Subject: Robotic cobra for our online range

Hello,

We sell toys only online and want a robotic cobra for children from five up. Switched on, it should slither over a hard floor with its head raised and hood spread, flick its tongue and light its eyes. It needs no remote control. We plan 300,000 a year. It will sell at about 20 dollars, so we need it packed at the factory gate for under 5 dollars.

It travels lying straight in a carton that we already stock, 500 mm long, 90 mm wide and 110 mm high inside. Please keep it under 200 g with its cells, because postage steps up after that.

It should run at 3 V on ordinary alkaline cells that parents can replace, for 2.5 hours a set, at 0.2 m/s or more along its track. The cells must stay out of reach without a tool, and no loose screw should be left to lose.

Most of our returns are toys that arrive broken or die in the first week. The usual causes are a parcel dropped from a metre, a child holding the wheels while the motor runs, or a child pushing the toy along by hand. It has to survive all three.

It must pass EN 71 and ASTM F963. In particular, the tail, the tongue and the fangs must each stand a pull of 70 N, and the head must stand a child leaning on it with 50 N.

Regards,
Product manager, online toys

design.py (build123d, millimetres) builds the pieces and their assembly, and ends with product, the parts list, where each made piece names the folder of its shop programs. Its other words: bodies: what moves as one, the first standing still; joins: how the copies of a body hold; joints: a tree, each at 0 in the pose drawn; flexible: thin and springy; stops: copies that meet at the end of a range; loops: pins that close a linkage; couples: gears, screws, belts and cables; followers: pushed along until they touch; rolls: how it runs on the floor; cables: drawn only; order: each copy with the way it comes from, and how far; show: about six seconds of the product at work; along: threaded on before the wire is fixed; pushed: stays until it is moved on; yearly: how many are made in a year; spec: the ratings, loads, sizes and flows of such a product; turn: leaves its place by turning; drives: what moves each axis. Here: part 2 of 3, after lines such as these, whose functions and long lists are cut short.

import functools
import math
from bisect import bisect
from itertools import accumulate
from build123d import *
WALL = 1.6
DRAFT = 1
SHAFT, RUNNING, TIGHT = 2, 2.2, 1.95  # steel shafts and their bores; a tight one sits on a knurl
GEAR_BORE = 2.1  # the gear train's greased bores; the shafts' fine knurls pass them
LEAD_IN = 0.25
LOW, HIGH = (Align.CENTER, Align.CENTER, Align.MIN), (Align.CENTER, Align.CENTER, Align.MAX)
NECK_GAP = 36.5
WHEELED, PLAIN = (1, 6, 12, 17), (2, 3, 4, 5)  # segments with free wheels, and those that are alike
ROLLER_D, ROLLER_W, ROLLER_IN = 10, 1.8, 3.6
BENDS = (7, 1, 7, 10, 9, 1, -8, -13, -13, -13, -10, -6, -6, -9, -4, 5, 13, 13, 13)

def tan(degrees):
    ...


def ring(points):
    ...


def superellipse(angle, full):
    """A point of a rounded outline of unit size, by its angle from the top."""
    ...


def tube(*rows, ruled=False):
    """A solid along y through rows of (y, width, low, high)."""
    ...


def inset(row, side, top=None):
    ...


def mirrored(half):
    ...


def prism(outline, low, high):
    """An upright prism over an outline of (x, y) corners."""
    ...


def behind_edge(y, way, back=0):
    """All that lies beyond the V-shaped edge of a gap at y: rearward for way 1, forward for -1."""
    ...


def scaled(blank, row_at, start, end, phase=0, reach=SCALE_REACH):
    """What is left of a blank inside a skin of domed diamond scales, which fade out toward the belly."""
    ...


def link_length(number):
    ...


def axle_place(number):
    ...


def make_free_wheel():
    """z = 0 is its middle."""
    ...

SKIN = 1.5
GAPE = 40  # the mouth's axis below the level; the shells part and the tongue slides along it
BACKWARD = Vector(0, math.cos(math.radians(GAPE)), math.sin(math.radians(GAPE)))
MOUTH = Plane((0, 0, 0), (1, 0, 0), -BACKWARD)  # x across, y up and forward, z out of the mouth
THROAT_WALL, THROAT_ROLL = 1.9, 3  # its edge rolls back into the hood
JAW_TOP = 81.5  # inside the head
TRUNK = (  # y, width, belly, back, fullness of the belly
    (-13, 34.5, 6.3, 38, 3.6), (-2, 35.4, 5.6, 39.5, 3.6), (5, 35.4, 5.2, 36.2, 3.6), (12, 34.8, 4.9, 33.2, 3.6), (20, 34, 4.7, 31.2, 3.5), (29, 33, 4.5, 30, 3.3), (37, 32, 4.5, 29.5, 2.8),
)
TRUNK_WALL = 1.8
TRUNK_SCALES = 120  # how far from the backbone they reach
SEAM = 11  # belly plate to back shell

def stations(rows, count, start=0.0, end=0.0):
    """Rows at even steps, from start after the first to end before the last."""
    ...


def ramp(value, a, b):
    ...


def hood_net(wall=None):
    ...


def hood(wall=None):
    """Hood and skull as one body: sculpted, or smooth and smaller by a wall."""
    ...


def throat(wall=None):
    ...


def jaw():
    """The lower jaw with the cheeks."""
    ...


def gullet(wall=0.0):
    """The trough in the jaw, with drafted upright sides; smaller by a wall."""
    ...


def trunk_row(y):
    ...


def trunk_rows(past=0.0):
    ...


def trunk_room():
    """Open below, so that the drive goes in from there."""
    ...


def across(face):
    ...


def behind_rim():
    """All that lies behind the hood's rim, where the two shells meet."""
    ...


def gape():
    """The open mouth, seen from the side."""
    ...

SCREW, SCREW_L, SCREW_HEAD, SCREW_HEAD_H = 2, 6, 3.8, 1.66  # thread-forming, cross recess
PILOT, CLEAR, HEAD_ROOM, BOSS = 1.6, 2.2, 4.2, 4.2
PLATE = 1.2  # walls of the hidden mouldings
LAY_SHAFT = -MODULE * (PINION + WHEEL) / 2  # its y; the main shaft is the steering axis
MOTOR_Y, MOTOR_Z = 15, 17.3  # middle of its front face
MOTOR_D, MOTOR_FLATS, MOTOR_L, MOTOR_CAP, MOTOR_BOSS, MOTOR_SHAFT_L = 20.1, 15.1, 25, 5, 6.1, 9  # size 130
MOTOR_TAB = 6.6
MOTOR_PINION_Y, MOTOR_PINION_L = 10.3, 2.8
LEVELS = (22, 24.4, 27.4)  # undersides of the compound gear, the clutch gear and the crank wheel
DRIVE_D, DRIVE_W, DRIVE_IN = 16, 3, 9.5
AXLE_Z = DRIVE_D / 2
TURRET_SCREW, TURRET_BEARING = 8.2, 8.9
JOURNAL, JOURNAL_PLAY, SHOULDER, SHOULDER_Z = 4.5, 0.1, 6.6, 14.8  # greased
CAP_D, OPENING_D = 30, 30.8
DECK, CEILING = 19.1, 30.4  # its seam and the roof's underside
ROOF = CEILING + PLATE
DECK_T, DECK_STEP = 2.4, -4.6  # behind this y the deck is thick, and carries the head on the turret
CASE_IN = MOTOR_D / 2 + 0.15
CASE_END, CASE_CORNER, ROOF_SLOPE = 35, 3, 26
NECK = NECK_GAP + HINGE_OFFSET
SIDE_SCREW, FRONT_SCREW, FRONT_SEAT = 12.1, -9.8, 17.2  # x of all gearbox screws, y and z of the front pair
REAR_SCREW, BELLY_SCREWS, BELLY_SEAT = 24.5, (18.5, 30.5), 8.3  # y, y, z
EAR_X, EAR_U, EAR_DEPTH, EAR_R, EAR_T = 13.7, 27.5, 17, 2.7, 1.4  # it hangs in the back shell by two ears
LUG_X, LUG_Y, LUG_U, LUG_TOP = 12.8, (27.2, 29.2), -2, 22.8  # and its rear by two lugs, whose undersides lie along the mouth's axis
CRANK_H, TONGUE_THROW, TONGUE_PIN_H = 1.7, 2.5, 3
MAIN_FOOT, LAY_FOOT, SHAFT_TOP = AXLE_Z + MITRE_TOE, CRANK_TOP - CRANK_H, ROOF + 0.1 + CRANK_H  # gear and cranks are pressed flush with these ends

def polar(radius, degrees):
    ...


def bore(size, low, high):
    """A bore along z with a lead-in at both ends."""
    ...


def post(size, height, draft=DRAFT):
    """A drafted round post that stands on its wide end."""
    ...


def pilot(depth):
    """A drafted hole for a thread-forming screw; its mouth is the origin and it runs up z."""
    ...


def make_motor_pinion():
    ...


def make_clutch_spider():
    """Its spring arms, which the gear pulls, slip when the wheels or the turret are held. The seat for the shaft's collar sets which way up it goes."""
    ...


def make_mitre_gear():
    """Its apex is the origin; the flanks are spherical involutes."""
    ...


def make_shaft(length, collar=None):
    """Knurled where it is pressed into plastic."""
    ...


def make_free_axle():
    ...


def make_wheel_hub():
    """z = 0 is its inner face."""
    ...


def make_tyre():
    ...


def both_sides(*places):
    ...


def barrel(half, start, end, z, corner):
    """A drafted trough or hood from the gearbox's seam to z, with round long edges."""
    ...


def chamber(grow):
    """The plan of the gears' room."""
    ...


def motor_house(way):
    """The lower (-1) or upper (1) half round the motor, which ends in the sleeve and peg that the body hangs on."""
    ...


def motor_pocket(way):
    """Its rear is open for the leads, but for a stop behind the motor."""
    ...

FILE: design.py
def make_gear_case():
    with BuildPart() as case:
        add(motor_house(-1))
        with BuildSketch(Plane.XY.offset(DECK)):
            add(Pos(0, 0, -DECK) * chamber(PLATE))
            with Locations((0, FRONT_SCREW)):
                SlotCenterToCenter(2 * SIDE_SCREW, BOSS)
        extrude(amount=-PLATE)
        with BuildSketch(Plane.XY.offset(DECK)):
            add(Pos(0, 0, -DECK) * chamber(PLATE))
            with Locations((0, DECK_STEP)):
                Rectangle(40, 40, align=(Align.CENTER, Align.MAX), mode=Mode.SUBTRACT)
        extrude(amount=-DECK_T)
        with Locations((0, 0, SHOULDER_Z)):  # the turret's bearing
            Cylinder(SHOULDER / 2 + 0.1, DECK - SHOULDER_Z, align=LOW)
        with Locations(*both_sides((SIDE_SCREW, FRONT_SCREW, FRONT_SEAT))):
            Cylinder(BOSS / 2 - 0.1, PLATE, align=LOW)
        for y in (REAR_SCREW, *BELLY_SCREWS):
            with BuildSketch(Plane.XY.offset(DECK)):
                with Locations((0, y)):
                    SlotCenterToCenter(2 * SIDE_SCREW, BOSS + 0.2)
            extrude(amount=-SCREW_L if y == REAR_SCREW else BELLY_SEAT + PLATE - DECK, taper=0.7)
        with BuildSketch(Plane.XY.offset(DECK)):  # the compound gear's seat, clear of the crown
            with Locations((0, LAY_SHAFT)):
                Circle(JOURNAL / 2 + 0.3)
                Rectangle(JOURNAL + 1, JOURNAL, align=(Align.CENTER, Align.MIN), mode=Mode.SUBTRACT)
        extrude(amount=LEVELS[0] - 0.1 - DECK)
        add(motor_pocket(-1), mode=Mode.SUBTRACT)
        with BuildSketch(Plane.XZ.offset(-MOTOR_Y)):  # the motor's boss and pinion drop in
            with Locations((0, MOTOR_Z + 3)):
                SlotCenterToCenter(6, MOTOR_BOSS + 0.1, rotation=90)
        extrude(amount=PLATE + 0.5, mode=Mode.SUBTRACT)
        with BuildSketch(Plane.XY.offset(DECK)):
            with Locations((0, MOTOR_Y - PLATE + 0.01)):
                Rectangle(7, MOTOR_SHAFT_L - 0.8, align=(Align.CENTER, Align.MAX))
        extrude(amount=-DECK_T, mode=Mode.SUBTRACT)
        add(bore(JOURNAL + JOURNAL_PLAY, SHOULDER_Z, DECK + LEAD_IN), mode=Mode.SUBTRACT)
        with Locations((0, LAY_SHAFT)):
            add(bore(GEAR_BORE, DECK - PLATE - LEAD_IN, LEVELS[0] - 0.1), mode=Mode.SUBTRACT)
        with Locations(*both_sides((SIDE_SCREW, FRONT_SCREW, DECK))):
            Cylinder(CLEAR / 2, 4, mode=Mode.SUBTRACT)
        with Locations(*both_sides(*[(SIDE_SCREW, y, BELLY_SEAT + PLATE) for y in BELLY_SCREWS]), *both_sides((SIDE_SCREW, REAR_SCREW, DECK - SCREW_L))):
            add(pilot(DECK - BELLY_SEAT), mode=Mode.SUBTRACT)
        with BuildSketch(Plane.XY.offset(MOTOR_Z - MOTOR_FLATS / 2)):  # cored out under the motor's cap
            with Locations((0, MOTOR_Y + MOTOR_L - 2.4)):
                RectangleRounded(11, 4.8, 1)
        extrude(amount=-1.6, taper=DRAFT, mode=Mode.SUBTRACT)
    return case.part


def slanted(x, u, depth):
    """A plane square to the mouth's axis that looks backward and up; the shells' screws lie along such axes."""
    return Plane(MOUTH.from_local_coords((x, u, -depth)), (1, 0, 0), BACKWARD)


def chamber_body(grow):
    """The gears' room, or with a wall its outside; the roof falls toward the motor."""
    with BuildPart(mode=Mode.PRIVATE) as body:
        extrude(chamber(grow), CEILING + grow - DECK, taper=0.7)
        split(bisect_by=Plane((0, 3.4, CEILING + 1.1 * grow), z_dir=(0, tan(ROOF_SLOPE), 1)), keep=Keep.BOTTOM)
        for side in (-1, 1):  # its rear corners clear the trunk
            split(bisect_by=Plane((side * CASE_IN, 3.4, CEILING - PLATE + 1.45 * grow), z_dir=(side, 0.35, 1)), keep=Keep.BOTTOM)
    return body.part


def rear_lugs():
    with BuildPart(mode=Mode.PRIVATE) as lugs:
        add(prism(mirrored([(LUG_X, y) for y in LUG_Y]), DECK, LUG_TOP))
        split(bisect_by=Plane(MOUTH.y_dir * LUG_U, z_dir=MOUTH.y_dir), keep=Keep.TOP)
    return lugs.part


def make_gear_cover():
    ear = slanted(EAR_X, EAR_U, EAR_DEPTH - EAR_T / 2).origin
    with BuildPart() as cover:
        add(motor_house(1))
        add(chamber_body(PLATE))
        for y, height in ((FRONT_SCREW, SCREW_L - 1.6), (REAR_SCREW, PLATE)):
            with BuildSketch(Plane.XY.offset(DECK)):
                with Locations((0, y)):
                    SlotCenterToCenter(2 * SIDE_SCREW, BOSS)
            extrude(amount=height, taper=0.7)
        with BuildSketch(slanted(0, EAR_U, EAR_DEPTH)):
            SlotCenterToCenter(2 * EAR_X, 2 * EAR_R)
            Rectangle(2 * CASE_IN, 10, mode=Mode.SUBTRACT)
        extrude(amount=-EAR_T)
        with BuildPart():  # gussets
            with BuildSketch(Plane.XY.offset(ear.Z + 1.6)):
                with Locations(*both_sides((CASE_IN + 0.1, ear.Y))):
                    Rectangle(2.4, 4 * EAR_R)
            extrude(amount=DECK - ear.Z - 1.6, taper=0.7)
            with BuildSketch(Plane.XY.offset(DECK)):
                with Locations((0, ear.Y)):
                    Rectangle(2 * EAR_X, 2 * EAR_R - 0.2)
            extrude(amount=ear.Z + 2 - DECK, taper=0.5, mode=Mode.INTERSECT)
            split(bisect_by=slanted(0, EAR_U, EAR_DEPTH - 0.1), keep=Keep.BOTTOM)
        add(rear_lugs())
        add(chamber_body(0), mode=Mode.SUBTRACT)
        with Locations((0, 0, ROOF)):  # the main shaft's upper bearing
            add(post(JOURNAL, SHAFT_TOP - ROOF))
        add(motor_pocket(1), mode=Mode.SUBTRACT)
        with Locations((0, MOTOR_Y, MOTOR_Z)):
            Cylinder(MOTOR_BOSS / 2 + 0.05, 4, rotation=(90, 0, 0), mode=Mode.SUBTRACT)
        for y, top in ((0, SHAFT_TOP), (LAY_SHAFT, ROOF)):
            add(Pos(0, y) * bore(GEAR_BORE, CEILING, top + LEAD_IN), mode=Mode.SUBTRACT)
        with Locations(*both_sides((SIDE_SCREW, FRONT_SCREW, DECK))):
            add(pilot(SCREW_L), mode=Mode.SUBTRACT)
        with Locations(*both_sides((SIDE_SCREW, REAR_SCREW, DECK))):
            Cylinder(CLEAR / 2, PLATE, align=LOW, mode=Mode.SUBTRACT)
        with BuildSketch(Plane.XY.offset(ROOF)):  # windows for the screw heads and the motor's leads
            with Locations(*both_sides((SIDE_SCREW - 0.5, REAR_SCREW))):
                RectangleRounded(9, HEAD_ROOM + 0.8, 0.5)
        extrude(amount=DECK + PLATE - ROOF, taper=0.7, mode=Mode.SUBTRACT)
        with BuildSketch(Plane.XY.offset(ear.Z - 3)):
            with Locations(*both_sides((EAR_X, ear.Y))):
                RectangleRounded(CLEAR, CLEAR + 0.4, 0.5)
        extrude(amount=8, mode=Mode.SUBTRACT)
    return cover.part


def make_motor():
    with BuildPart() as motor:
        for less, top, length in ((0, 0, MOTOR_L - MOTOR_CAP), (1, MOTOR_CAP - MOTOR_L, MOTOR_CAP)):
            with BuildSketch(Plane.XY.offset(top)):
                Circle((MOTOR_D - less) / 2)
                Rectangle(MOTOR_D + 1, MOTOR_FLATS - less, mode=Mode.INTERSECT)
            extrude(amount=-length)
        fillet(motor.faces().sort_by(Axis.Z)[-1].edges(), 0.9)
        Cylinder(MOTOR_BOSS / 2, 1.6, align=LOW)
        Cylinder(SHAFT / 2 + 0.02, 5.2, mode=Mode.SUBTRACT)
        with Locations((0, 0, -MOTOR_L)):
            Cylinder(MOTOR_BOSS / 2, 1.5, align=HIGH)
            with GridLocations(2 * MOTOR_TAB, 0, 2, 1):
                Box(0.4, 2, 3, align=HIGH)
    return motor.part


def make_motor_shaft():
    """Its end is knurled for the pinion"""
    with BuildPart() as shaft:
        with Locations((0, 0, MOTOR_SHAFT_L)):
            Cylinder(SHAFT / 2, MOTOR_SHAFT_L + 2.5, align=HIGH)
        chamfer(shaft.edges().group_by(Axis.Z)[-1], 0.2)
    return shaft.part


def screw_head():
    with BuildPart(mode=Mode.PRIVATE) as head:
        with BuildSketch(Plane.XZ):
            Polygon((0, 0), (SCREW_HEAD / 2, 0), (SCREW_HEAD / 2, 0.96), (1.3, SCREW_HEAD_H), (0, SCREW_HEAD_H), align=None)
        revolve(axis=Axis.Z)
        with BuildSketch(Plane.XY.offset(SCREW_HEAD_H)):
            Rectangle(2, 0.5)
            Rectangle(0.5, 2)
        extrude(amount=-1, mode=Mode.SUBTRACT)
    return head.part


def make_screw():
    with BuildPart() as screw:
        with BuildSketch(Plane.XZ):
            Polygon((0, -SCREW_L), (0.2, -SCREW_L), (SCREW / 2, 1.6 - SCREW_L), (SCREW / 2, 0), (0, 0), align=None)
        revolve(axis=Axis.Z)
        add(screw_head())
    return screw.part


# Head: the pieces
SHELL_SCREWS = ((16.9, 37, 33.5), (21, 63.4, 53))  # x, height and depth where boss and well meet, along the mouth's axes
WELL, NEST = 6.4, 0.8
BOX_EAR, BOX_EAR_H = (15.9, 59.6, 48), 5.6  # the same, where the battery box is screwed on
BRACE_T, BRACE_REACH = 0.8, 14  # ribs that carry a lean on the crown round the hatch
BRACE_TOP, BRACE_DEPTH, ARCH, ARCH_DEPTH = 81.5, 50.5, (21, 75.5), 53.5  # the same, along the mouth's axes
LUG_RAIL = (11.6, 33.3, 42.6)  # under each of the gearbox's lugs: x of its inner face, and the depths of its ends
HOLD_DOWN = (7, 81.7)  # pins on the palate
BROW_LIP = (((22.5, 77.8), (14.4, 85.7), (10.6, 95.7)), 22)  # its line, as x and height along the mouth's axes, and the depth that its draft starts from
BREAST_LIP = (((16.15, 17.5), (17.05, 23)), 10)
BELLY_LIPS = (((15.15, 8), (14.95, 14)), ((14.5, 22), (14.3, 27)))  # x and y
LIP_T, LIP_H, LIP_PLAY, LIP_DRAFT, LIP_REACH = 1, 1.8, 0.1, 0.6, 34
NOSE_HOOK, NOSE_HOOK_U = (4.4, 1.4), 100.6  # its section, and its height along the mouth's axes
NOSE_HOOK_TIP, NOSE_HOOK_ROOT, NOSE_HOOK_END = 9, 13.2, 25  # depths
THROAT_WINDOW = ((11.3, -5), (11.3, 25), (13.4, 34), (13.4, 54), (10, 57.6))  # under the throat panel
RING_D, RING_Z, LEDGE = 33.2, 8.4, 1.4  # the belly plate's ring round the turret
EYE_Y, EYE_Z, EYE_L, EYE_H, EYE_SLANT = -37.3, 85.2, 6.4, 4.4, 12
EYE_BACK, EYE_FLANGE, EYE_RIM, EYE_TOP = 6.7, 9.4, 11.4, 13.1  # x
WEB = ((-40.6, 78.6), (-38.1, 75.6), (-36.2, 72), (-36.3, 67.8), (-38.2, 63.6), (-41.5, 59.6), (-46, 55), (-52, 49.7))  # the liner's edge
LINER = 1  # its wall
LINER_BACK = -29.5  # along the mouth
PALATE_Z, PALATE_T = WEB[0][1], 2  # it carries a pull on the fangs to the lips
PALATE = ((10.6, -27.8), (10.6, -33), (9.1, -41), (9.1, -50.2), (3.1, -50.2), (3.1, -55))  # before the lips trim it
FANG_X, FANG_Y = 4.7, -52
FANG = ((0, 2.6, 0), (3.3, 2.5, -0.1), (5.8, 2.2, -0.3), (8.3, 1.8, -0.3))  # down from its root: depth, thickness, y
BALL_IN, BALL_OVER = 0.2, 0.05  # a ball rounds each fang's end: how far it is sunk, and its radius over the fang's
TONGUE_U, TONGUE_W, TONGUE_T, TONGUE_GROOVE = 74.4, 2.4, 1.8, 0.25  # height of its axis, and its section
TONGUE = ((-17.6, 0), (-10, 0), (-4, 0), (0, 0.1), (4.7, 0.9), (8.2, 3), (11.3, 6.2))  # along the mouth, rise
PRONG = ((0, 10.4, 5.2, 1.5), (1.2, 12.6, 7.3, 1.35), (3.2, 14.8, 8.6, 1.1), (5, 16.9, 9, 0.8))  # x, along the mouth, rise, thickness
SHEATH_END, SHEATH_STEP, SHEATH_R, SHEATH_NOSE = -7.5, -17, 3.3, 2.3
SKIRT_L, SKIRT_H = 6.4, 2.5  # the sheath is glued by these, clear of the tongue
SHANK_W, SHANK_H, SHANK_PLAY, OVERRUN = 3.8, 2.2, 0.15, 0.3
CLIP_W, CLIP_H, CLIP_JAW, CLIP_GRIP, CLIP_PLAY, CLIP_LEAD = 8, 4.4, 1.4, 0.4, 0.4, 1.5  # the tongue's root
KNOB_D, KNOB_S, KNOB_RISE = 3, -32.5, 1
PIVOT_Z, PIVOT_L, FORK_Z, FORK_DEPTH, ELBOW = 55, 6, 35.1, 1.7, (-12, 66.5)
ROCKER_T, ROCKER_W, ROCKER_EYE = 2, 2.6, 4.6  # its arms spring if the tongue is held
TONGUE_PLACE = MOUTH.location * Pos(0, TONGUE_U, 0)
KNOB = MOUTH.from_local_coords((0, TONGUE_U + KNOB_RISE, KNOB_S))
ROCK = math.degrees(math.atan(TONGUE_THROW / (PIVOT_Z - FORK_Z)))

# Battery box
CELL_D, CELL_L, CELL_NUB = 10.3, 44.3, 3.7  # AAA (IEC LR03)
CELL_X, CELL_Y = 6.3, -2.5
STRIP = 0.3  # of the contacts
COIL_D, COIL_WIRE, COIL_TURNS, COIL_FREE, COIL_L = 6, 0.5, 2.5, 7, 3.8  # it presses a cell with 4.8 N, the shortest with 3.6, and shuts solid unharmed
BAY_R, BAY_LOW, BAY_DRAFT = 5.4, 41.5, 0.7
BAY_HIGH = BAY_LOW + 2 * STRIP + COIL_L + CELL_L
HATCH_W, HATCH_LOW, HATCH_HIGH, HATCH_RISE, HATCH_GAP = 25, 41, 90.1, 1.6, 0.2
HATCH_SCREW, HATCH_SEAT, MIDDLE = -17.2, 9, 68  # x, y, z
CAPTIVE_L, CAPTIVE_WAIST, CAPTIVE_THREAD = 5, 1.5, 2.2  # the cover's M2 screw
KEEPER_D, KEEPER_HOLE, KEEPER_T = 4, 1.6, 0.4  # the washer on its waist
NUT_FLATS, NUT_H, NUT_Y, NUT_BOSS = 4, 1.6, 4.4, 6.8  # ISO 4032 M2
CATCHES, CATCH_Y, CATCH_W, CATCH_GRIP = (57, 78.5), 3, 5, 0.7
SWITCH_X, SWITCH_Y = 16.4, 3.9
SWITCH_L, SWITCH_W, SWITCH_H, SWITCH_TRAVEL, SWITCH_PINS = 8.5, 3.7, 3.5, 2, 2.5
LEVER_L, LEVER_W, LEVER_H = 2, 1.5, 3
THUMB_L, THUMB_W, THUMB_TOP, THUMB_GAP, THUMB_FLANGE = 4.4, 3.8, 12.8, 0.1, (8.8, 5.6, 1.2)  # the switch's cap; its top is a y
CONTACT_W, CONTACT_NECK, CONTACT_BACK, CONTACT_FRONT, TAG_W, TAG_END, TAG_EYE, TAG_HOLE = 10.6, 7.2, 4.1, -7.4, 3, -9.6, -8.4, 1.1
BARB, BARB_Y = 0.3, -5.8  # it hooks behind the bay's wall
BOARD_L, BOARD_W, BOARD_T, BOARD_Y, BOARD_Z = 28, 14, 1, -11, 84
BOARD_SCREW, BOARD_PEG, BOARD_REST, PEG_PLAY = (0, -4), (11, 4.5), (-11, 1.5), 1.6  # on the board
CELL_PAD, SWITCH_PADS = (4.6, -5.6), ((12.3, -0.6), (12.3, 1.7))  # for the leads that stay with the battery box
MOTOR_PLUG, LAMP_PLUG = (2, 2, 5.9, 4.5, 6, 8), (4, 1.5, 7.5, 3.5, 4.5, 5.6)  # JST PH and ZH: pins, pitch, the socket's length, width and height, and the mated height
PLUG_GRIP = 0.06  # their friction lock
MOTOR_SOCKET, LAMP_SOCKET, PIN_ROW = (-10, -4.7), (0, 4.2), 0.5  # the middle of their pins on the board, and from there to the body's
LEAD_D, LEAD_X, LEAD_Y, COMB_Z = 0.9, 9.6, -11, 47  # the motor's leads rise here, through a comb that keeps them off the rocker


def upright(y):
    """A plane that looks forward; its x and y are the robot's x and z."""
    return Plane.XZ.offset(-y)


def hatch(grow=0.0):
    with BuildSketch(mode=Mode.PRIVATE) as outline:
        with Locations((0, (HATCH_LOW + HATCH_HIGH) / 2)):
            RectangleRounded(HATCH_W + 2 * grow, HATCH_HIGH - HATCH_LOW + 2 * grow, 1 + grow)
        with Locations((HATCH_SCREW + 5, MIDDLE)):
            SlotCenterToCenter(10, WELL + 0.6 + 2 * grow)
    return outline.sketch


def hatch_way(grow=0.0):
    """Its top edge rises along the shell's draw."""
    with BuildPart(mode=Mode.PRIVATE) as way:
        extrude(upright(0.5) * hatch(grow), -14)
        with BuildSketch(upright(HATCH_RISE)):
            with Locations((0, HATCH_HIGH - 3)):
                RectangleRounded(HATCH_W + 2 * grow, 6 + 2 * grow, 1 + grow)
        extrude(amount=8, dir=BACKWARD)
    return way.part


def shell_windows():
    """The hatch, and the slot for the switch's cap."""
    with BuildPart(mode=Mode.PRIVATE) as windows:
        add(hatch_way())
        with BuildSketch(upright(9.2)):
            with Locations((HATCH_SCREW + 5, MIDDLE)):
                SlotCenterToCenter(10, WELL + 0.6)
        extrude(amount=5, dir=BACKWARD)
        with BuildSketch(Plane.YZ.offset(SWITCH_X)):
            half = (SWITCH_TRAVEL + THUMB_L) / 2 + 0.2
            Polygon((7, MIDDLE - half), (14, MIDDLE - half), (14, MIDDLE + half + 4.8 * tan(GAPE)), (9.2, MIDDLE + half), (7, MIDDLE + half), align=None)
        extrude(amount=THUMB_W / 2 + 0.2, both=True)
    return windows.part


def along_draw(x, u, depth, size, length, draft=DRAFT):
    """A cone that widens from its place, backward along the mouth's axis or, for a negative length, forward."""
    return slanted(x, u, depth).location * Rot(0 if length > 0 else 180, 0, 0) * post(size, abs(length), -draft)


@functools.cache
def trunk():
    start = TRUNK[0][0] + 1
    return scaled(behind_edge(NECK_GAP, -1).split(upright(start), Keep.BOTTOM), trunk_row, start, NECK_GAP, NECK_GAP, TRUNK_SCALES)


def seam_lips(lip, way, grow=0.0):
    """A drafted lip on each side that stands past the shells' seam, forward for way -1; grown, it is the other shell's rebate."""
    line, tip = lip
    past = Pos(BACKWARD * way * (LIP_H + 2 * grow)) * behind_rim()
    with BuildPart(mode=Mode.PRIVATE) as blank:
        with BuildSketch():
            SlotArc(Wire.make_polygon([(x, -way * u) for x, u in line], close=False), LIP_T + 2 * grow + 2 * LIP_REACH * tan(LIP_DRAFT))
            mirror(about=Plane.YZ)
        extrude(amount=LIP_REACH, taper=LIP_DRAFT)
    with BuildPart(mode=Mode.PRIVATE) as lips:
        add(Plane(BACKWARD * (tip - way * LIP_REACH), (1, 0, 0), BACKWARD * way).location * blank.part)
        add(past, mode=Mode.INTERSECT if way < 0 else Mode.SUBTRACT)
        if grow:
            add(Pos(BACKWARD * -way * grow) * behind_rim(), mode=Mode.SUBTRACT if way < 0 else Mode.INTERSECT)
    return lips.part


def nose_hook(grow=0.0):
    """It ties the crown to the snout; grown, it is the snout's pocket."""
    end = NOSE_HOOK_ROOT + 0.8 if grow else NOSE_HOOK_END
    length = end - NOSE_HOOK_TIP + 2 * grow
    width, thick = (size + 2 * grow + 2 * length * tan(LIP_DRAFT) for size in NOSE_HOOK)
    with BuildPart(mode=Mode.PRIVATE) as hook:
        with BuildSketch(MOUTH.offset(-end)):
            with Locations((0, NOSE_HOOK_U)):
                RectangleRounded(width, thick, 0.6)
        extrude(amount=length, taper=LIP_DRAFT)
        if not grow:
            chamfer(hook.faces().sort_by(Axis((0, 0, 0), BACKWARD))[0].edges(), LEAD_IN)
            with BuildSketch(MOUTH.offset(-end)):
                with Locations((0, NOSE_HOOK_U)):
                    Rectangle(width - 0.4, 2.2, align=(Align.CENTER, Align.MIN))
            extrude(amount=end - NOSE_HOOK_ROOT, taper=LIP_DRAFT)
    return hook.part


def lug_rails():
    inner, front, rear = LUG_RAIL
    with BuildPart(mode=Mode.PRIVATE) as rails:
        with BuildSketch(MOUTH.offset(-rear)):
            with Locations(*both_sides((inner + 2.5, LUG_U))):
                Rectangle(5, PLATE + 0.2, align=(Align.CENTER, Align.MAX))
        extrude(amount=rear - front, taper=0.7)
        add(tube(*[inset(row, TRUNK_WALL / 2) for row in trunk_rows()]), mode=Mode.INTERSECT)
    return rails.solids()


def brace(start, end, depth):
    """A drafted rib between two places (x, height), from a depth back into the skin."""
    with BuildPart(mode=Mode.PRIVATE) as rib:
        with BuildSketch():
            SlotArc(Edge.make_line(start, end), BRACE_T + 2 * BRACE_REACH * tan(LIP_DRAFT))
        extrude(amount=BRACE_REACH, taper=LIP_DRAFT)
    return MOUTH.offset(-depth - BRACE_REACH).location * rib.part


def back_posts():
    """Screw wells, the bosses and rails for gearbox and battery box, the crown's ribs, the pins that hold the palate down, the brow's lips and the nose's hook."""
    with BuildPart(mode=Mode.PRIVATE) as posts:
        for x, u, depth in both_sides(*SHELL_SCREWS):
            add(along_draw(x, u, depth - NEST, WELL - 0.2, 16))
        for x, u, depth in both_sides((EAR_X, EAR_U, EAR_DEPTH), BOX_EAR):
            add(along_draw(x, u, depth, BOSS, 18))
        for (x, u, _), (*well, seat) in zip(both_sides(BOX_EAR), both_sides(SHELL_SCREWS[1])):
            add([brace((x, u), (x, BRACE_TOP), BRACE_DEPTH), brace((x, u), tuple(well), seat)])
        add(brace(*both_sides(ARCH), ARCH_DEPTH))
        for x, u in both_sides(HOLD_DOWN):
            add(along_draw(x, u, 22, 2, 40, 0.7).split(Plane.XY.offset(PALATE_Z + PALATE_T), Keep.TOP))
        add([seam_lips(BROW_LIP, -1), nose_hook()])
    return [solid & hood(SKIN / 2) for solid in posts.solids()] + lug_rails()


def back_wells():
    """What the outer half of the mould cores out of the wells."""
    return [along_draw(x, u, depth + PLATE, HEAD_ROOM, 30).fuse(along_draw(x, u, depth, CLEAR, 2, 0)) for x, u, depth in both_sides(*SHELL_SCREWS)]


def back_pilots():
    return ([along_draw(x, u, depth, BOSS + 0.15, -2) for x, u, depth in both_sides(*SHELL_SCREWS)]
            + [slanted(x, u, EAR_DEPTH - 0.5).location * pilot(SCREW_L) for x, u in both_sides((EAR_X, EAR_U))]
            + [slanted(x, u, depth - 0.5).location * pilot(2 * SCREW_L) for x, u, depth in both_sides(BOX_EAR)])


def make_back_shell():
    with BuildPart() as shell:
        add(hood())
        add(trunk())
        add(behind_rim(), mode=Mode.INTERSECT)
        split(bisect_by=Plane.XY.offset(SEAM), keep=Keep.TOP)
        add(hood(SKIN), mode=Mode.SUBTRACT)
        add(trunk_room(), mode=Mode.SUBTRACT)
        add(back_posts())
        add([shell_windows(), seam_lips(BREAST_LIP, 1, LIP_PLAY), *back_wells(), *back_pilots()], mode=Mode.SUBTRACT)
    return shell.part


def eye_outline(grow=0.0):
    with BuildSketch(mode=Mode.PRIVATE) as outline:
        Ellipse(EYE_L / 2 + grow, EYE_H / 2 + grow)
    return outline.sketch


def eye_place(side):
    """The lens's z looks out of the head; its front corner droops."""
    return Plane((0, EYE_Y, EYE_Z), Vector(0, 1, 0).rotate(Axis.X, EYE_SLANT), (side, 0, 0))


def eye_holes():
    return [Solid.extrude((eye_place(side).offset(EYE_BACK) * eye_outline(0.05)).face(), (side * 10, 0, 0)) for side in (-1, 1)]


def throat_window():
    with BuildPart(mode=Mode.PRIVATE) as window:
        with BuildSketch(MOUTH.offset(-42)):
            Polygon(*mirrored(THROAT_WINDOW), align=None)
        extrude(amount=68, taper=0.7)
    return window.part


def turret_way():
    return Pos(0, 0, 4) * post(RING_D + 0.5, SEAM + 0.1 - 4, 0.7)


def front_posts():
    """Screw bosses, and the breast's lips."""
    posts = [along_draw(x, u, depth, BOSS, -12) for x, u, depth in both_sides(*SHELL_SCREWS)] + seam_lips(BREAST_LIP, 1).solids()
    return [solid & hood(SKIN / 2) for solid in posts]


def front_rebates():
    return [seam_lips(BROW_LIP, -1, LIP_PLAY), nose_hook(LIP_PLAY)]


def front_pilots():
    return [slanted(x, u, depth + 0.5).location * Rot(180, 0, 0) * pilot(SCREW_L) for x, u, depth in both_sides(*SHELL_SCREWS)]


def lip_room():
    """It leaves the upper lip a blunt inner edge."""
    return prism(mirrored([(3.5, -56.7), (5.6, -55.2), (6.5, -52), (7.6, -46)]), PALATE_Z - 2.5, PALATE_Z + 0.6)


def brow_room():
    """A step under the seam, where the crown would leave the snout a feather edge."""
    widest = [max(points, key=lambda point: point.X) for points in hood_net(SKIN)[-9:-1]]
    outline = [(point.X + 0.15, point.Y) for point in widest] + [(6.3, -55.2), (3.5, -56.1)]
    return prism(mirrored(outline), 80, 95) & (Pos(0, 0, -1.3) * behind_rim())


def jaw_room():
    return gullet().split(Plane.XY.offset(JAW_TOP + 3), Keep.BOTTOM).split(MOUTH.rotated((-90, 0, 0)).offset(87), Keep.BOTTOM)


def make_front_shell():
    with BuildPart() as shell:
        add(hood())
        add(jaw())
        add(behind_rim(), mode=Mode.SUBTRACT)
        add(gape(), mode=Mode.SUBTRACT)
        add(hood(SKIN), mode=Mode.SUBTRACT)
        add(jaw_room(), mode=Mode.SUBTRACT)
        add([throat_window(), lip_room(), brow_room(), *eye_holes()], mode=Mode.SUBTRACT)
        add(turret_way(), mode=Mode.SUBTRACT)
        add(front_posts())
        add([*front_pilots(), *front_rebates()], mode=Mode.SUBTRACT)
    return shell.part


def make_throat_panel():
    with BuildPart() as panel:
        add(throat())
        for room in (hood(), jaw(), throat(THROAT_WALL), turret_way()):
            add(room, mode=Mode.SUBTRACT)
    return panel.part


def belly_room():
    return tube(*[inset(row, WALL) for row in trunk_rows(2)])


def make_belly_plate():
    screws = both_sides(*[(SIDE_SCREW, y, BELLY_SEAT) for y in BELLY_SCREWS])
    with BuildPart() as plate:
        add(tube(*trunk_rows()))
        add(hood())
        split(bisect_by=Plane.XY.offset(SEAM), keep=Keep.BOTTOM)
        add(behind_rim(), mode=Mode.INTERSECT)
        add(behind_edge(NECK_GAP, -1), mode=Mode.INTERSECT)
        add(belly_room(), mode=Mode.SUBTRACT)
        with BuildSketch(Plane.XY.offset(SEAM)):
            Circle(RING_D / 2)
            Rectangle(RING_D, RING_D, align=(Align.CENTER, Align.MIN), mode=Mode.SUBTRACT)
        extrude(amount=RING_Z - SEAM)
        with BuildPart():  # lips that stand into the back shell
            with BuildSketch(Plane.XY.offset(SEAM + PLATE)):
                for line in BELLY_LIPS:
                    SlotArc(Edge.make_line(*line), LIP_T)
                mirror(about=Plane.YZ)
            extrude(amount=-4)
            add(tube(*[inset(row, WALL / 2) for row in trunk_rows()]), mode=Mode.INTERSECT)
        for place in screws:
            add(Pos(place) * Pos(0, 0, PLATE) * Solid.make_cylinder(WELL / 2 - 0.2, 4, Plane.XY.reverse()) & tube(*[inset(row, WALL / 2) for row in trunk_rows()]))
        add(barrel(CASE_IN + PLATE + 0.15, MOTOR_Y, NECK, MOTOR_Z - MOTOR_FLATS / 2 - PLATE - 0.15, CASE_CORNER + PLATE), mode=Mode.SUBTRACT)
        with BuildPart(mode=Mode.SUBTRACT):  # the turret's opening, with a ledge under its cap
            with Locations((0, 0, SEAM)):
                Cone(OPENING_D / 2 - 0.1, OPENING_D / 2 + 0.1, SEAM, align=HIGH)
            with Locations((0, CAP_D / 2 - LEDGE, AXLE_Z - PLATE - 0.2)):
                Box(CAP_D, 5, AXLE_Z, align=(Align.CENTER, Align.MIN, Align.MAX), mode=Mode.SUBTRACT)
        with Locations(*screws):
            Cylinder(HEAD_ROOM / 2, 5, align=HIGH, mode=Mode.SUBTRACT)
            Cylinder(CLEAR / 2, PLATE, align=LOW, mode=Mode.SUBTRACT)
            with Locations((0, 0, PLATE)):
                Cylinder(BOSS / 2 + 0.15, 3, align=LOW, mode=Mode.SUBTRACT)
    return plate.part


def make_eye():
    """A lens with a socket for its lamp."""
    with BuildPart() as eye:
        extrude(Plane.XY.offset(EYE_BACK) * eye_outline(0.5), EYE_FLANGE - EYE_BACK)
        extrude(Plane.XY.offset(EYE_FLANGE) * eye_outline(), EYE_RIM - EYE_FLANGE)
        loft([Plane.XY.offset(EYE_RIM + (EYE_TOP - EYE_RIM) * math.sin(t)) * scale(eye_outline(), math.cos(t), mode=Mode.PRIVATE) for t in (0, 0.4, 0.75, 1.1, 1.4)])
        with Locations((0, 0, EYE_BACK)):
            Cylinder(1.53, 2.7, align=LOW, mode=Mode.SUBTRACT)
        with Locations((0, 0, EYE_BACK + 2.7)):
            Sphere(1.53, mode=Mode.SUBTRACT)
    return eye.part


def make_lamp():
    with BuildPart() as lamp:
        Cylinder(1.9, 1, align=LOW)
        Cylinder(1.5, 3.66, align=LOW)
        with Locations((0, 0, 3.66)):
            Sphere(1.5)
        with GridLocations(2.5, 0, 2, 1):
            Box(0.5, 0.5, 4, align=HIGH)
    return lamp.part


def over_liner():
    """All that lies above the liner's edge."""
    edge = Edge.make_spline([Vector(0, y, z) for y, z in WEB])
    corners = [edge @ 1, (0, -110, 0), (0, -110, 140), (0, 40, 140), (0, 40, PALATE_Z), edge @ 0]
    return across(Face(Wire([edge, *Wire.make_polygon(corners, close=False).edges()])))


def ahead_of(place, lean):
    """A plane across the mouth, which leans forward by lean from the tongue's axis up."""
    return Plane(MOUTH.from_local_coords((0, TONGUE_U, place)), (1, 0, 0), (-BACKWARD).rotate(Axis.X, lean))


def ridge(less, low, high):
    """The ridge on the floor of the mouth that carries the sheath."""
    spread = (TONGUE_U - low) * tan(DRAFT) - less
    half = [(SHEATH_R + spread, LINER_BACK + 0.6 + less), (SHEATH_R + spread, SHEATH_STEP + 1), (SHEATH_NOSE + spread, SHEATH_END + spread)]
    with BuildPart(mode=Mode.PRIVATE) as made:
        with BuildSketch():
            Polygon(*mirrored([(x, -s) for x, s in half])[::-1], align=None)
        extrude(amount=high - low, dir=(0, 0, 1), taper=DRAFT)
    return MOUTH.location * Pos(0, low, 0) * Rot(-90, 0, 0) * made.part


def tongue_way():
    """The channels for the tongue's shank and stem, about its axis."""
    with BuildPart(mode=Mode.PRIVATE) as way:
        with BuildSketch(Plane.XY.offset(SHEATH_STEP + OVERRUN)):
            RectangleRounded(TONGUE_W + 0.4, TONGUE_T + 0.5, 0.9)
        extrude(amount=15)
        with Locations((0, 0, SHEATH_STEP + OVERRUN)):
            Box(SHANK_W + 2 * SHANK_PLAY, SHANK_H + 2 * SHANK_PLAY, 20, align=HIGH)
    return way.part


def liner_room():
    return gullet(LINER + 0.1).split(ahead_of(LINER_BACK + LINER + 0.1, -DRAFT), Keep.TOP)


def make_mouth_liner():
    with BuildPart() as liner:
        add(gullet(0.1))
        split(bisect_by=ahead_of(LINER_BACK, -DRAFT), keep=Keep.TOP)
        add(over_liner(), mode=Mode.SUBTRACT)
        add(liner_room(), mode=Mode.SUBTRACT)
        add(ridge(0, 58, TONGUE_U) & gullet(LINER / 2))
        add(ridge(LINER + 0.1, 58, TONGUE_U - SHANK_H / 2 - PLATE), mode=Mode.SUBTRACT)
        add(TONGUE_PLACE * tongue_way(), mode=Mode.SUBTRACT)
        with Locations(TONGUE_PLACE * Pos(0, 0, LINER_BACK)):
            Box(2 * SHEATH_R + 0.2, 8, 4, align=(Align.CENTER, Align.MIN, Align.CENTER), mode=Mode.SUBTRACT)
    return liner.part


def make_sheath():
    """The upper half of the tube that the tongue slides in."""
    with BuildPart() as sheath:
        with BuildSketch(Plane.XZ):
            Polygon((0, LINER_BACK), (SHEATH_R, LINER_BACK), (SHEATH_R, SHEATH_STEP + 1), (SHEATH_NOSE, SHEATH_END), (0, SHEATH_END), align=None)
            with Locations(*[(SHEATH_NOSE + 0.3 * k - 0.4, SHEATH_END - 0.7 - 2.6 * k) for k in range(3)]):
                Circle(0.7)
        revolve(axis=Axis.Z, revolution_arc=180)
        with BuildSketch(Plane.XY.offset(LINER_BACK + LINER + 0.2)):  # skirts astride the ridge, which stop on the liner's rear wall
            with Locations((0, PLATE)):
                Rectangle(2 * (SHEATH_R + LINER + 0.1), PLATE + SKIRT_H, align=(Align.CENTER, Align.MAX))
            Rectangle(2 * SHEATH_R + 0.16, SKIRT_H, align=(Align.CENTER, Align.MAX), mode=Mode.SUBTRACT)
        extrude(amount=SKIRT_L)
        add(tongue_way(), mode=Mode.SUBTRACT)
    return sheath.part


def make_palate():
    """Behind the fangs its edges are glued to the inside of the upper lips."""
    with BuildPart() as palate:
        with BuildSketch(Plane.XY.offset(PALATE_Z)):
            Polygon(*mirrored(PALATE)[::-1], align=None)
        extrude(amount=PALATE_T, dir=(0, 0, 1))
        with BuildPart(mode=Mode.SUBTRACT):
            add(prism(mirrored([(12, PALATE[2][1]), (12, PALATE[3][1])]), PALATE_Z - 1, PALATE_Z + PALATE_T + 1))
            add(hood(SKIN + 0.05), mode=Mode.SUBTRACT)
    return palate.part


def make_fangs():
    """Both on one bridge, which lies on the palate; z = 0 is the palate's top."""
    with BuildPart() as fangs:
        with BuildSketch():
            with Locations((0, 2)):
                RectangleRounded(2 * FANG_X + FANG[0][1] + 0.2, 7, 1.2)
        extrude(amount=PLATE)
        for side in (-1, 1):
            add(Solid.make_loft([Wire.make_circle(size / 2, Plane((side * FANG_X, y, -depth))) for depth, size, y in FANG]))
        with Locations(*both_sides((FANG_X, FANG[-1][2], BALL_IN - FANG[-1][0]))):
            Sphere(FANG[-1][1] / 2 + BALL_OVER)
    return fangs.part

def planes_along(points):
    """A plane square to a path at each of its points."""
    points = [Vector(point) for point in points]
    ways = [points[min(k + 1, len(points) - 1)] - points[max(k - 1, 0)] for k in range(len(points))]
    return [Plane(point, Vector(0, 1, 0).cross(way), way) for point, way in zip(points, ways)]


def stem_section(plane):
    """The tongue is flat, with a groove down its middle, and thins toward the fork."""
    share, corners = 1 - 0.12 * ramp(plane.origin.Z, 0, 12), [superellipse(angle, 2.3) for angle in range(-180, 180, 15)]
    return ring([plane.from_local_coords(Vector(x * TONGUE_W / 2, y * TONGUE_T / 2 - TONGUE_GROOVE * (y > 0) * ramp(abs(x), 0.6, 0)) * share) for x, y in corners])


def make_tongue():
    """z runs along the mouth. The bar at its root takes a pull to the liner's rear wall; with the face on, a push clips its jaws over the rocker's knob."""
    bar, face, inner = LINER_BACK - OVERRUN, KNOB_S + KNOB_D / 2, ROCKER_T / 2 + SHANK_PLAY
    hook, tip = face - KNOB_D - CLIP_PLAY, ROCKER_T / 2 - CLIP_GRIP
    with BuildPart() as tongue:
        add(Solid.make_loft([stem_section(plane) for plane in planes_along([(0, rise, out) for out, rise in stations(TONGUE, 16)])]))
        for side in (-1, 1):
            planes = planes_along([(side * x, rise, out) for x, out, rise, _ in PRONG])
            add(Solid.make_loft([Wire.make_circle(size / 2, plane) for plane, (*_, size) in zip(planes, PRONG)]))
        with Locations((0, 0, SHEATH_STEP - 0.2)):
            Box(SHANK_W, SHANK_H, SHEATH_STEP - 0.2 - bar, align=HIGH)
        with BuildSketch(Plane.XZ):
            Polygon(*mirrored([(CLIP_W / 2, bar), (CLIP_W / 2, face), (inner + CLIP_JAW, face), (inner + CLIP_JAW, hook - CLIP_LEAD), (inner + 0.5, hook - CLIP_LEAD),
                               (tip, hook - 0.2), (tip, hook), (inner, hook), (inner, face)])[::-1], align=None)
        extrude(amount=CLIP_H / 2, both=True)
    return tongue.part


def make_rocker():
    """The origin is its pivot; it is drawn with the tongue out."""
    pivot = Vector(LAY_SHAFT, PIVOT_Z)
    knob, elbow, fork = Vector(KNOB.Y, KNOB.Z) - pivot, Vector(ELBOW) - pivot, Vector(TONGUE_THROW, FORK_Z - PIVOT_Z)
    neck = knob - polar(4.5, 90 + GAPE + ROCK)
    with BuildPart() as rocker:
        with BuildSketch(Plane.YZ):
            for a, b, less in ((fork * 0.845, Vector(), 0), (Vector(), elbow, 0), (elbow, neck, 0.4), (neck, knob, 0.8)):
                SlotCenterPoint((a + b) / 2, b, ROCKER_W - less)
            Circle(ROCKER_EYE / 2)
            with Locations(knob):
                Circle(KNOB_D / 2)
            Circle(RUNNING / 2, mode=Mode.SUBTRACT)
        extrude(amount=ROCKER_T / 2, both=True)
        with BuildSketch(Plane.YZ):  # the fork over the crank pin
            with Locations(Location(fork, ROCK)):
                with Locations((0, -0.3)):
                    RectangleRounded(5.8, FORK_DEPTH + 1.4, 0.6, align=(Align.CENTER, Align.MIN))
                Rectangle(3.2, 2 * FORK_DEPTH, mode=Mode.SUBTRACT)
                with GridLocations(SHAFT + 0.2 + 1.9, 0, 2, 1):
                    Circle(0.95)
        extrude(amount=TONGUE_THROW + 0.5, both=True)
    return rocker.part


def box_body(grow):
    """The cells' bay, or with a wall the box's outside; it is drafted toward the front."""
    back = 14
    spread = (back - CELL_Y) * tan(BAY_DRAFT) + grow
    with BuildPart(mode=Mode.PRIVATE) as body:
        with BuildSketch(upright(back)):
            with Locations((0, (BAY_LOW + BAY_HIGH) / 2)):
                Rectangle(2 * (CELL_X + BAY_R + spread + grow / 4), BAY_HIGH - BAY_LOW + 2 * spread)
        extrude(amount=back + 12, taper=BAY_DRAFT)
        with BuildSketch():
            with Locations((0, CELL_Y)):
                Rectangle(40, back - CELL_Y, align=(Align.CENTER, Align.MIN))
                with GridLocations(2 * CELL_X, 0, 2, 1):
                    Circle(BAY_R + grow * 0.95 + 0.05)
                if grow:
                    Rectangle(2 * CELL_X, 6 * grow)
        extrude(amount=100, mode=Mode.INTERSECT)
    return body.part


def contact_place(x, top=False):
    """On an end wall of the bay, which is drafted; z looks at the cell."""
    return Location((x, CELL_Y, BAY_HIGH), (BAY_DRAFT, 180, 0)) if top else Location((x, CELL_Y, BAY_LOW), (-BAY_DRAFT, 0, 0))


def hatch_screw(y):
    """On the axis of the cover's screw; z looks backward."""
    return Location((HATCH_SCREW, y, MIDDLE), (-90, 0, 0))


def board_place():
    return Location((0, BOARD_Y, BOARD_Z), (90, 0, 0))


def box_side_holes():
    """Catch windows and the rocker's pivot, which side cores make."""
    windows = [Solid.make_box(20, 1.6, CATCH_W + 0.6, Plane((CELL_X + BAY_R - 0.5, CATCH_Y - 1.5, z - CATCH_W / 2 - 0.3))) for z in CATCHES]
    return [*windows, Solid.make_cylinder(TIGHT / 2, 35, Plane((-3.2, LAY_SHAFT, PIVOT_Z), z_dir=(1, 0, 0)))]


def nut_slot():
    """The nut is pushed in from the left, and sticks between its flats."""
    with BuildPart(mode=Mode.PRIVATE) as slot:
        with BuildSketch(upright(NUT_Y + NUT_H)):
            with Locations((HATCH_SCREW, MIDDLE)):
                RegularPolygon(NUT_FLATS / 2 - 0.02, 6, major_radius=False)
                Rectangle(20, NUT_FLATS - 0.04, align=(Align.MAX, Align.CENTER))
        extrude(amount=NUT_H + 0.05)
    return slot.part


def box_ears():
    """They lie square to the back shell's bosses and nest on them. Behind each the wall is padded, so that it draws."""
    x, u, depth = BOX_EAR
    seat = slanted(0, u, depth).origin
    with BuildPart(mode=Mode.PRIVATE) as ears:
        with BuildSketch(upright(seat.Y + 4)):
            with Locations((0, seat.Z)):
                RectangleRounded(2 * x + WELL, BOX_EAR_H, BOX_EAR_H / 2 - 0.3)
        extrude(amount=11, taper=BAY_DRAFT)
        split(bisect_by=slanted(0, u, depth + NEST), keep=Keep.BOTTOM)
        with BuildSketch(upright(seat.Y - 5)):
            with Locations((0, seat.Z)):
                Rectangle(2 * (x - BOSS / 2 - 0.25), BOX_EAR_H - 0.3)
        extrude(amount=-16, taper=BAY_DRAFT)
        split(bisect_by=slanted(0, u, depth - EAR_T), keep=Keep.TOP)
        for side in (-1, 1):
            add(along_draw(side * x, u, depth, BOSS + 0.1, 2), mode=Mode.SUBTRACT)
            extrude(slanted(side * x, u, depth) * Face(Wire.make_circle(BOSS / 2 + 0.03)), 4, (0, 1, 0), mode=Mode.SUBTRACT)
        with BuildSketch(upright(seat.Y + 4)):
            with Locations(*both_sides((x, slanted(0, u, depth - EAR_T / 2).origin.Z))):
                SlotOverall(CLEAR + 0.6, CLEAR, rotation=90)
        extrude(amount=10, mode=Mode.SUBTRACT)
    return ears.part


def box_limit():
    """The box's rim lies on the inside of the back shell."""
    return hood(SKIN).fuse(Solid.make_box(28, 10, 55, Plane((-14, CELL_Y - 9, BAY_LOW - 2))))


def make_battery_box():
    with BuildPart() as box:
        add(box_body(PLATE))
        add(box_ears())
        with BuildSketch(upright(SWITCH_Y + SWITCH_H)):  # the switch's pocket
            with Locations((SWITCH_X - 0.3, MIDDLE)):
                RectangleRounded(SWITCH_W + 2 * PLATE + 1, SWITCH_L + 2 * PLATE + 0.4, 1)
        extrude(amount=SWITCH_H + PLATE, taper=BAY_DRAFT)
        add(box_limit(), mode=Mode.INTERSECT)
        with BuildSketch(upright(HATCH_SEAT - PLATE)):
            with Locations((HATCH_SCREW, MIDDLE)):
                Circle(NUT_BOSS / 2)
                Rectangle(-HATCH_SCREW - CELL_X - BAY_R - 0.5, BOSS, align=(Align.MIN, Align.CENTER))
        extrude(amount=HATCH_SEAT - NUT_Y, taper=BAY_DRAFT)
        with BuildSketch(upright(CELL_Y - 3)):  # the rocker's lugs
            with Locations((0, PIVOT_Z)), GridLocations(ROCKER_T + 0.2 + 1.9, 0, 2, 1):
                Rectangle(1.9, ROCKER_EYE + 0.4)
        extrude(amount=CELL_Y - 3 - LAY_SHAFT + ROCKER_EYE / 2, taper=BAY_DRAFT)
        with BuildSketch(upright(CELL_Y - 2)):  # the combs: their drafted teeth wedge the leads
            with Locations(*both_sides(((CELL_X + LEAD_X) / 2, COMB_Z))):
                Rectangle(LEAD_X - CELL_X + LEAD_D + 2 * PLATE, PLATE + 0.2)
            with Locations(*both_sides((CELL_X, COMB_Z), (LEAD_X, COMB_Z))):
                Rectangle(LEAD_D - 0.15, 2, mode=Mode.SUBTRACT)
        extrude(amount=CELL_Y - 2 - LEAD_Y + 1.3, taper=BAY_DRAFT)
        with BuildSketch(upright(CELL_Y - 2)):  # the board's boss and rests
            with Locations((BOARD_SCREW[0], BOARD_Z + BOARD_SCREW[1])):
                Circle(BOSS / 2 + 0.1)
            with Locations(*[(x, BOARD_Z + y) for x, y in (BOARD_PEG, BOARD_REST)]):
                Circle(1.5)
        extrude(amount=CELL_Y - 2 - BOARD_Y, taper=BAY_DRAFT)
        with Locations(board_place() * Pos(*BOARD_PEG)):
            Cylinder(PEG_PLAY / 2 - 0.1, BOARD_T + 0.4, align=LOW)
        add(box_body(0), mode=Mode.SUBTRACT)
        for top in (False, True):
            with BuildSketch(Plane(contact_place(0, top)).offset(STRIP + 0.1)):  # ledges over the contacts' edges
                with Locations((0, -0.4)):
                    with GridLocations(2 * (CELL_X + BAY_R), 0, 2, 1):
                        Rectangle(1.8, 5.6)
                    if not top:
                        Rectangle(3.4, 5.6)
            add(extrude(amount=0.65, mode=Mode.PRIVATE) & box_body(PLATE / 2))
            with Locations(*[contact_place(x, top) * Pos(0, -3, 0) for x in (-CELL_X, CELL_X)]):
                Box(CONTACT_NECK - 0.05, 5, PLATE, align=(Align.CENTER, Align.MAX, Align.MIN), mode=Mode.SUBTRACT)
        with Locations(contact_place(0) * Pos(0, 1, -0.2)):  # between the terminals
            Box(2 * CELL_X - CONTACT_W - 0.2, 3, 1, align=LOW)
        with BuildSketch(upright(SWITCH_Y + SWITCH_H)):  # a lead-in to the switch's press fit
            with Locations((SWITCH_X, MIDDLE)):
                Rectangle(SWITCH_W + 0.4, SWITCH_L + 0.4)
        extrude(amount=1, taper=15, mode=Mode.SUBTRACT)
        with Locations((SWITCH_X, SWITCH_Y, MIDDLE)):
            Box(SWITCH_W - 0.06, SWITCH_H, SWITCH_L - 0.06, align=(Align.CENTER, Align.MIN, Align.CENTER), mode=Mode.SUBTRACT)
            Box(1.4, 4, 2 * SWITCH_PINS + 1.4, mode=Mode.SUBTRACT)
        with Locations(board_place() * Pos(*BOARD_SCREW) * Rot(180, 0, 0)):
            add(pilot(SCREW_L - 0.4), mode=Mode.SUBTRACT)
        with Locations(hatch_screw(HATCH_SEAT - PLATE)):
            Cylinder(KEEPER_D / 2 + 0.1, KEEPER_T + 0.1, align=HIGH, mode=Mode.SUBTRACT)
            Cylinder(CLEAR / 2, CAPTIVE_L, align=HIGH, mode=Mode.SUBTRACT)
        add([*box_side_holes(), nut_slot()], mode=Mode.SUBTRACT)
        add([along_draw(x, u, EAR_DEPTH, BOSS + 0.3, 18) for x, u in both_sides((EAR_X, EAR_U))], mode=Mode.SUBTRACT)
    return box.part


def cover_catch(z):
    wall = CELL_X + BAY_R - 0.05
    outline = [(wall - 1.3, 10), (wall - 1.1, CATCH_Y - 1.3), (wall - 0.1, CATCH_Y - 1.3), (wall + CATCH_GRIP + 0.1, CATCH_Y - 0.3), (wall + CATCH_GRIP + 0.1, CATCH_Y), (wall, CATCH_Y), (wall, 10)]
    with BuildPart(mode=Mode.PRIVATE) as catch:
        add(prism(outline, z - CATCH_W, z + CATCH_W))
        with BuildSketch(upright(10)):
            with Locations((wall, z)):
                Rectangle(6, CATCH_W)
        extrude(amount=10, taper=BAY_DRAFT, mode=Mode.INTERSECT)
    return catch.part & hood(SKIN / 2)


def cover_rib(z):
    """It keeps both cells in their bays."""
    with BuildPart(mode=Mode.PRIVATE) as rib:
        with BuildSketch(upright(11)):
            with Locations((0, z)):
                Rectangle(2 * CELL_X + 3, PLATE + 0.1)
        extrude(amount=11 - CELL_Y - BAY_R - 0.1, taper=BAY_DRAFT)
    return rib.part & hood(SKIN / 2)


def make_battery_cover():
    """It is hooked in on the right, swung shut and screwed on the left, where its edge is drafted to pass."""
    edge = HATCH_GAP - HATCH_W / 2
    with BuildPart() as cover:
        add(hatch_way(-HATCH_GAP))
        add(prism([(edge - 1, 0), (edge + HATCH_SEAT * tan(4), 0), (edge - 0.05, HATCH_SEAT), (edge - 1, HATCH_SEAT)], HATCH_LOW, HATCH_HIGH + 5), mode=Mode.SUBTRACT)
        add(hood(), mode=Mode.INTERSECT)
        add(hood(SKIN), mode=Mode.SUBTRACT)
        add([part(z) for z in CATCHES for part in (cover_catch, cover_rib)])
        with Locations(hatch_screw(HATCH_SEAT)):
            with Locations((0, 0, -PLATE)):
                Cylinder(WELL / 2 - 0.1, PLATE + 1.2, align=LOW)
            Cylinder(HEAD_ROOM / 2, 5, align=LOW, mode=Mode.SUBTRACT)
            Cylinder(CLEAR / 2, 4, mode=Mode.SUBTRACT)
    return cover.part


def make_captive_screw():
    """Its waist turns freely in the cover, where the washer keeps it."""
    with BuildPart() as screw:
        add(screw_head())
        Cylinder(CAPTIVE_WAIST / 2, CAPTIVE_L, align=HIGH)
        with Locations((0, 0, -CAPTIVE_L)):
            Cylinder(SCREW / 2, CAPTIVE_THREAD, align=LOW)
    return screw.part


def make_keeper():
    with BuildPart() as washer:
        Cylinder(KEEPER_D / 2, KEEPER_T, align=LOW)
        Hole(KEEPER_HOLE / 2)
    return washer.part


def make_nut():
    with BuildPart() as nut:
        with BuildSketch():
            RegularPolygon(NUT_FLATS / 2, 6, major_radius=False)
            Circle(SCREW / 2, mode=Mode.SUBTRACT)
        extrude(amount=NUT_H)
    return nut.part


def contact_outline(cells, tag):
    """The blank of a contact for cells at these x."""
    neck = [(CONTACT_W / 2, 0.1), (CONTACT_NECK / 2, -3.9), (CONTACT_NECK / 2, BARB_Y), (CONTACT_NECK / 2 + BARB, BARB_Y), (CONTACT_NECK / 2 - 0.2, CONTACT_FRONT)] + [(TAG_W / 2, CONTACT_FRONT), (TAG_W / 2, TAG_END)] * tag
    return [(cells[0] - CONTACT_W / 2, CONTACT_BACK), (cells[-1] + CONTACT_W / 2, CONTACT_BACK), *[(at + x, y) for at in cells[::-1] for x, y in mirrored(neck)]]


def make_contact(cells, tag):
    with BuildPart() as contact:
        with BuildSketch():
            Polygon(*contact_outline(cells, tag)[::-1], align=None)
            if tag:
                with Locations((0, TAG_EYE)):
                    Circle(TAG_HOLE / 2, mode=Mode.SUBTRACT)
        extrude(amount=STRIP, dir=(0, 0, 1))
    return contact.part


def make_terminal():
    return make_contact((0,), True)


def make_bridge_contact():
    return make_contact((-CELL_X, CELL_X), False)


def make_cell_spring():
    with BuildPart() as spring:
        Cylinder(COIL_D / 2, COIL_L, align=LOW)
        Hole(COIL_D / 2 - COIL_WIRE)
    return spring.part


def make_cell():
    with BuildPart() as cell:
        Cylinder(CELL_D / 2, CELL_L - 1.2, align=LOW)
        chamfer(cell.edges().filter_by(GeomType.CIRCLE), 0.4)
        Cylinder(CELL_NUB / 2, CELL_L, align=LOW)
    return cell.part


def make_board():
    with BuildPart() as board:
        with BuildSketch():
            RectangleRounded(BOARD_L, BOARD_W, 1)
            with Locations(BOARD_SCREW):
                Circle(CLEAR / 2, mode=Mode.SUBTRACT)
            with Locations(BOARD_PEG):
                Circle(PEG_PLAY / 2, mode=Mode.SUBTRACT)
        extrude(amount=BOARD_T)
    return board.part


def make_socket(pins, pitch, length, width, height, mated):
    """The origin lies on the board amid its pins, which are left out"""
    with BuildPart() as socket:
        with Locations((0, PIN_ROW)):
            Box(length, width, height, align=LOW)
        add(make_plug(pins, pitch, length - PLUG_GRIP, width, height, mated), mode=Mode.SUBTRACT)
    return socket.part


def make_plug(pins, pitch, length, width, height, mated):
    """Its rib lets it in one way only."""
    with BuildPart() as plug:
        with Locations((0, PIN_ROW, mated)):
            Box(length, width, mated - height, align=HIGH)
            Box(length - 1, width - 1, mated - PLATE, align=HIGH)
            with Locations((0, -width / 2)):
                Box((pins - 1) * pitch - 1, 1, mated - PLATE, align=(Align.CENTER, Align.MIN, Align.MAX))
    return plug.part


def make_switch():
    with BuildPart() as switch:
        Box(SWITCH_L - 0.4, SWITCH_W - 0.4, SWITCH_H, align=LOW)
        with Locations((0, 0, SWITCH_H)):
            Box(SWITCH_L, SWITCH_W, SWITCH_H - 0.8, align=HIGH)
            Box(2.2 + SWITCH_TRAVEL, 1.7, 2, mode=Mode.SUBTRACT)
        with Locations((0, 0, -1.2)), GridLocations(SWITCH_PINS, 0, 3, 1):
            Box(0.6, 0.4, 4)
    return switch.part


def make_switch_lever():
    with BuildPart() as lever:
        with Locations((-SWITCH_TRAVEL / 2, 0, SWITCH_H + LEVER_H)):
            Box(LEVER_L, LEVER_W, LEVER_H + 0.95, align=HIGH)
    return lever.part


def make_switch_cap():
    """Its flange closes the slot and keeps it in the shell; z = 0 is the switch's face."""
    length, width, thick = THUMB_FLANGE
    with BuildPart() as cap:
        with BuildSketch(Plane.XY.offset(THUMB_GAP)):
            Rectangle(THUMB_L, THUMB_W)
        extrude(amount=THUMB_TOP - SWITCH_Y - SWITCH_H - THUMB_GAP, taper=DRAFT)
        fillet(cap.edges().filter_by_position(Axis.Z, thick, THUMB_TOP), 0.6)
        with BuildSketch(Plane.XY.offset(THUMB_GAP)):
            RectangleRounded(length, width, 0.8)
        extrude(amount=thick)
        Box(LEVER_L - 0.04, LEVER_W - 0.04, LEVER_H, align=LOW, mode=Mode.SUBTRACT)
    return cap.part


def make_pivot_pin():
    return make_shaft(PIVOT_L)


def link_places():
    """Each link's origin lies under the hinge ahead of it; the tail is the last."""
    places, place = {}, Pos(0, NECK, 0)
    for number, bend in enumerate(BENDS, 1):
        places[number] = place * Rot(0, 0, bend)
        place = places[number] * Pos(0, link_length(number), 0)
    return places


LINKS = link_places()
ROLLERS = [LINKS[number] * Location((0, axle_place(number), ROLLER_D / 2), (0, 90, 0)) for number in WHEELED]
AXLE = Pos(0, 0, AXLE_Z)
WHEEL_PLACES = [AXLE * Rot(0, side * 90, 0) * Pos(0, 0, DRIVE_IN) for side in (-1, 1)]
MOTOR = Location((0, MOTOR_Y, MOTOR_Z), (90, 0, 0))
SWITCH = Plane((SWITCH_X, SWITCH_Y, MIDDLE), (0, 0, 1), (0, 1, 0)).location
LAMPS = [Plane((side * (EYE_BACK - 1), EYE_Y, EYE_Z), (0, 0, 1), (side, 0, 0)).location for side in (-1, 1)]
UPWARD = Rot(180, 0, 0)
MOTOR_SOCKET_PLACE, LAMP_SOCKET_PLACE = (board_place() * Pos(*place, BOARD_T) for place in (MOTOR_SOCKET, LAMP_SOCKET))
SCREWS = {
    "turret": [Pos(0, side * TURRET_SCREW, AXLE_Z - PLATE) * UPWARD for side in (-1, 1)],
    "gearbox front": [Pos(place) * UPWARD for place in both_sides((SIDE_SCREW, FRONT_SCREW, FRONT_SEAT))],
    "gearbox rear": [Pos(place) for place in both_sides((SIDE_SCREW, REAR_SCREW, DECK + PLATE))],
    "ears": [slanted(x, u, EAR_DEPTH - EAR_T).location * UPWARD for x, u in both_sides((EAR_X, EAR_U))],
    "shells": [slanted(x, u, depth + PLATE).location for x, u, depth in both_sides(*SHELL_SCREWS)],
    "belly": [Pos(place) * UPWARD for place in both_sides(*[(SIDE_SCREW, y, BELLY_SEAT) for y in BELLY_SCREWS])],
    "board": [board_place() * Pos(*BOARD_SCREW, BOARD_T)],
    "box": [slanted(x, u, depth - EAR_T).location * UPWARD for x, u, depth in both_sides(BOX_EAR)],
}

if __name__ == "__main__":
    screw, mitre_gear, hub, tyre, eye, lamp = make_screw(), make_mitre_gear(), make_wheel_hub(), make_tyre(), make_eye(), make_lamp()
    terminal, cell, cell_spring, spider, free_wheel, free_axle = make_terminal(), make_cell(), make_cell_spring(), make_clutch_spider(), make_free_wheel(), make_free_axle()
    assembly = Compound(children=[
        Location() * make_back_shell(),  # Back shell-1
        Location() * make_front_shell(),  # Front shell-1
        Location() * make_throat_panel(),  # Throat panel-1
        Location() * make_belly_plate(),  # Belly plate-1
        *[eye_place(side).location * eye for side in (-1, 1)],  # Eye
        *[place * lamp for place in LAMPS],  # Lamp
        Location() * make_mouth_liner(),  # Mouth liner-1
        TONGUE_PLACE * make_sheath(),  # Sheath-1
        Location() * make_palate(),  # Palate-1
        Pos(0, FANG_Y, PALATE_Z + PALATE_T) * make_fangs(),  # Fangs-1
        TONGUE_PLACE * make_tongue(),  # Tongue-1
        Pos(0, LAY_SHAFT, PIVOT_Z) * make_rocker(),  # Rocker-1
        Location((-PIVOT_L / 2, LAY_SHAFT, PIVOT_Z), (0, 90, 0)) * make_pivot_pin(),  # Pivot pin-1
        Location() * make_battery_box(),  # Battery box-1
        Location() * make_battery_cover(),  # Battery cover-1
        hatch_screw(HATCH_SEAT) * make_captive_screw(),  # Captive screw-1
        hatch_screw(HATCH_SEAT - PLATE - KEEPER_T) * make_keeper(),  # Retaining washer-1
        hatch_screw(NUT_Y) * make_nut(),  # Nut-1
        *[contact_place(x) * terminal for x in (-CELL_X, CELL_X)],  # Terminal
        contact_place(0, True) * make_bridge_contact(),  # Bridge contact-1
        *[place * Pos(0, 0, STRIP) * cell_spring for place in (contact_place(-CELL_X), contact_place(CELL_X, True))],  # Cell spring
        Pos(-CELL_X, CELL_Y, BAY_HIGH - STRIP - CELL_L) * cell,  # Cell-1
        Pos(CELL_X, CELL_Y, BAY_LOW + STRIP + CELL_L) * UPWARD * cell,  # Cell-2
        board_place() * make_board(),  # Board-1
        MOTOR_SOCKET_PLACE * make_socket(*MOTOR_PLUG),  # Motor socket-1
        MOTOR_SOCKET_PLACE * make_plug(*MOTOR_PLUG),  # Motor plug-1
        LAMP_SOCKET_PLACE * make_socket(*LAMP_PLUG),  # Lamp socket-1
        LAMP_SOCKET_PLACE * make_plug(*LAMP_PLUG),  # Lamp plug-1
        SWITCH * make_switch(),  # Switch-1
        SWITCH * make_switch_lever(),  # Switch lever-1
        SWITCH * Pos(-SWITCH_TRAVEL / 2, 0, SWITCH_H) * make_switch_cap(),  # Switch cap-1
        Location() * make_gear_case(),  # Gear case-1
        Location() * make_gear_cover(),  # Gear cover-1
        MOTOR * make_motor(),  # Motor-1
        MOTOR * make_motor_shaft(),  # Motor shaft-1
        MOTOR * Pos(0, 0, MOTOR_Y - MOTOR_PINION_Y) * make_motor_pinion(),  # Motor pinion-1
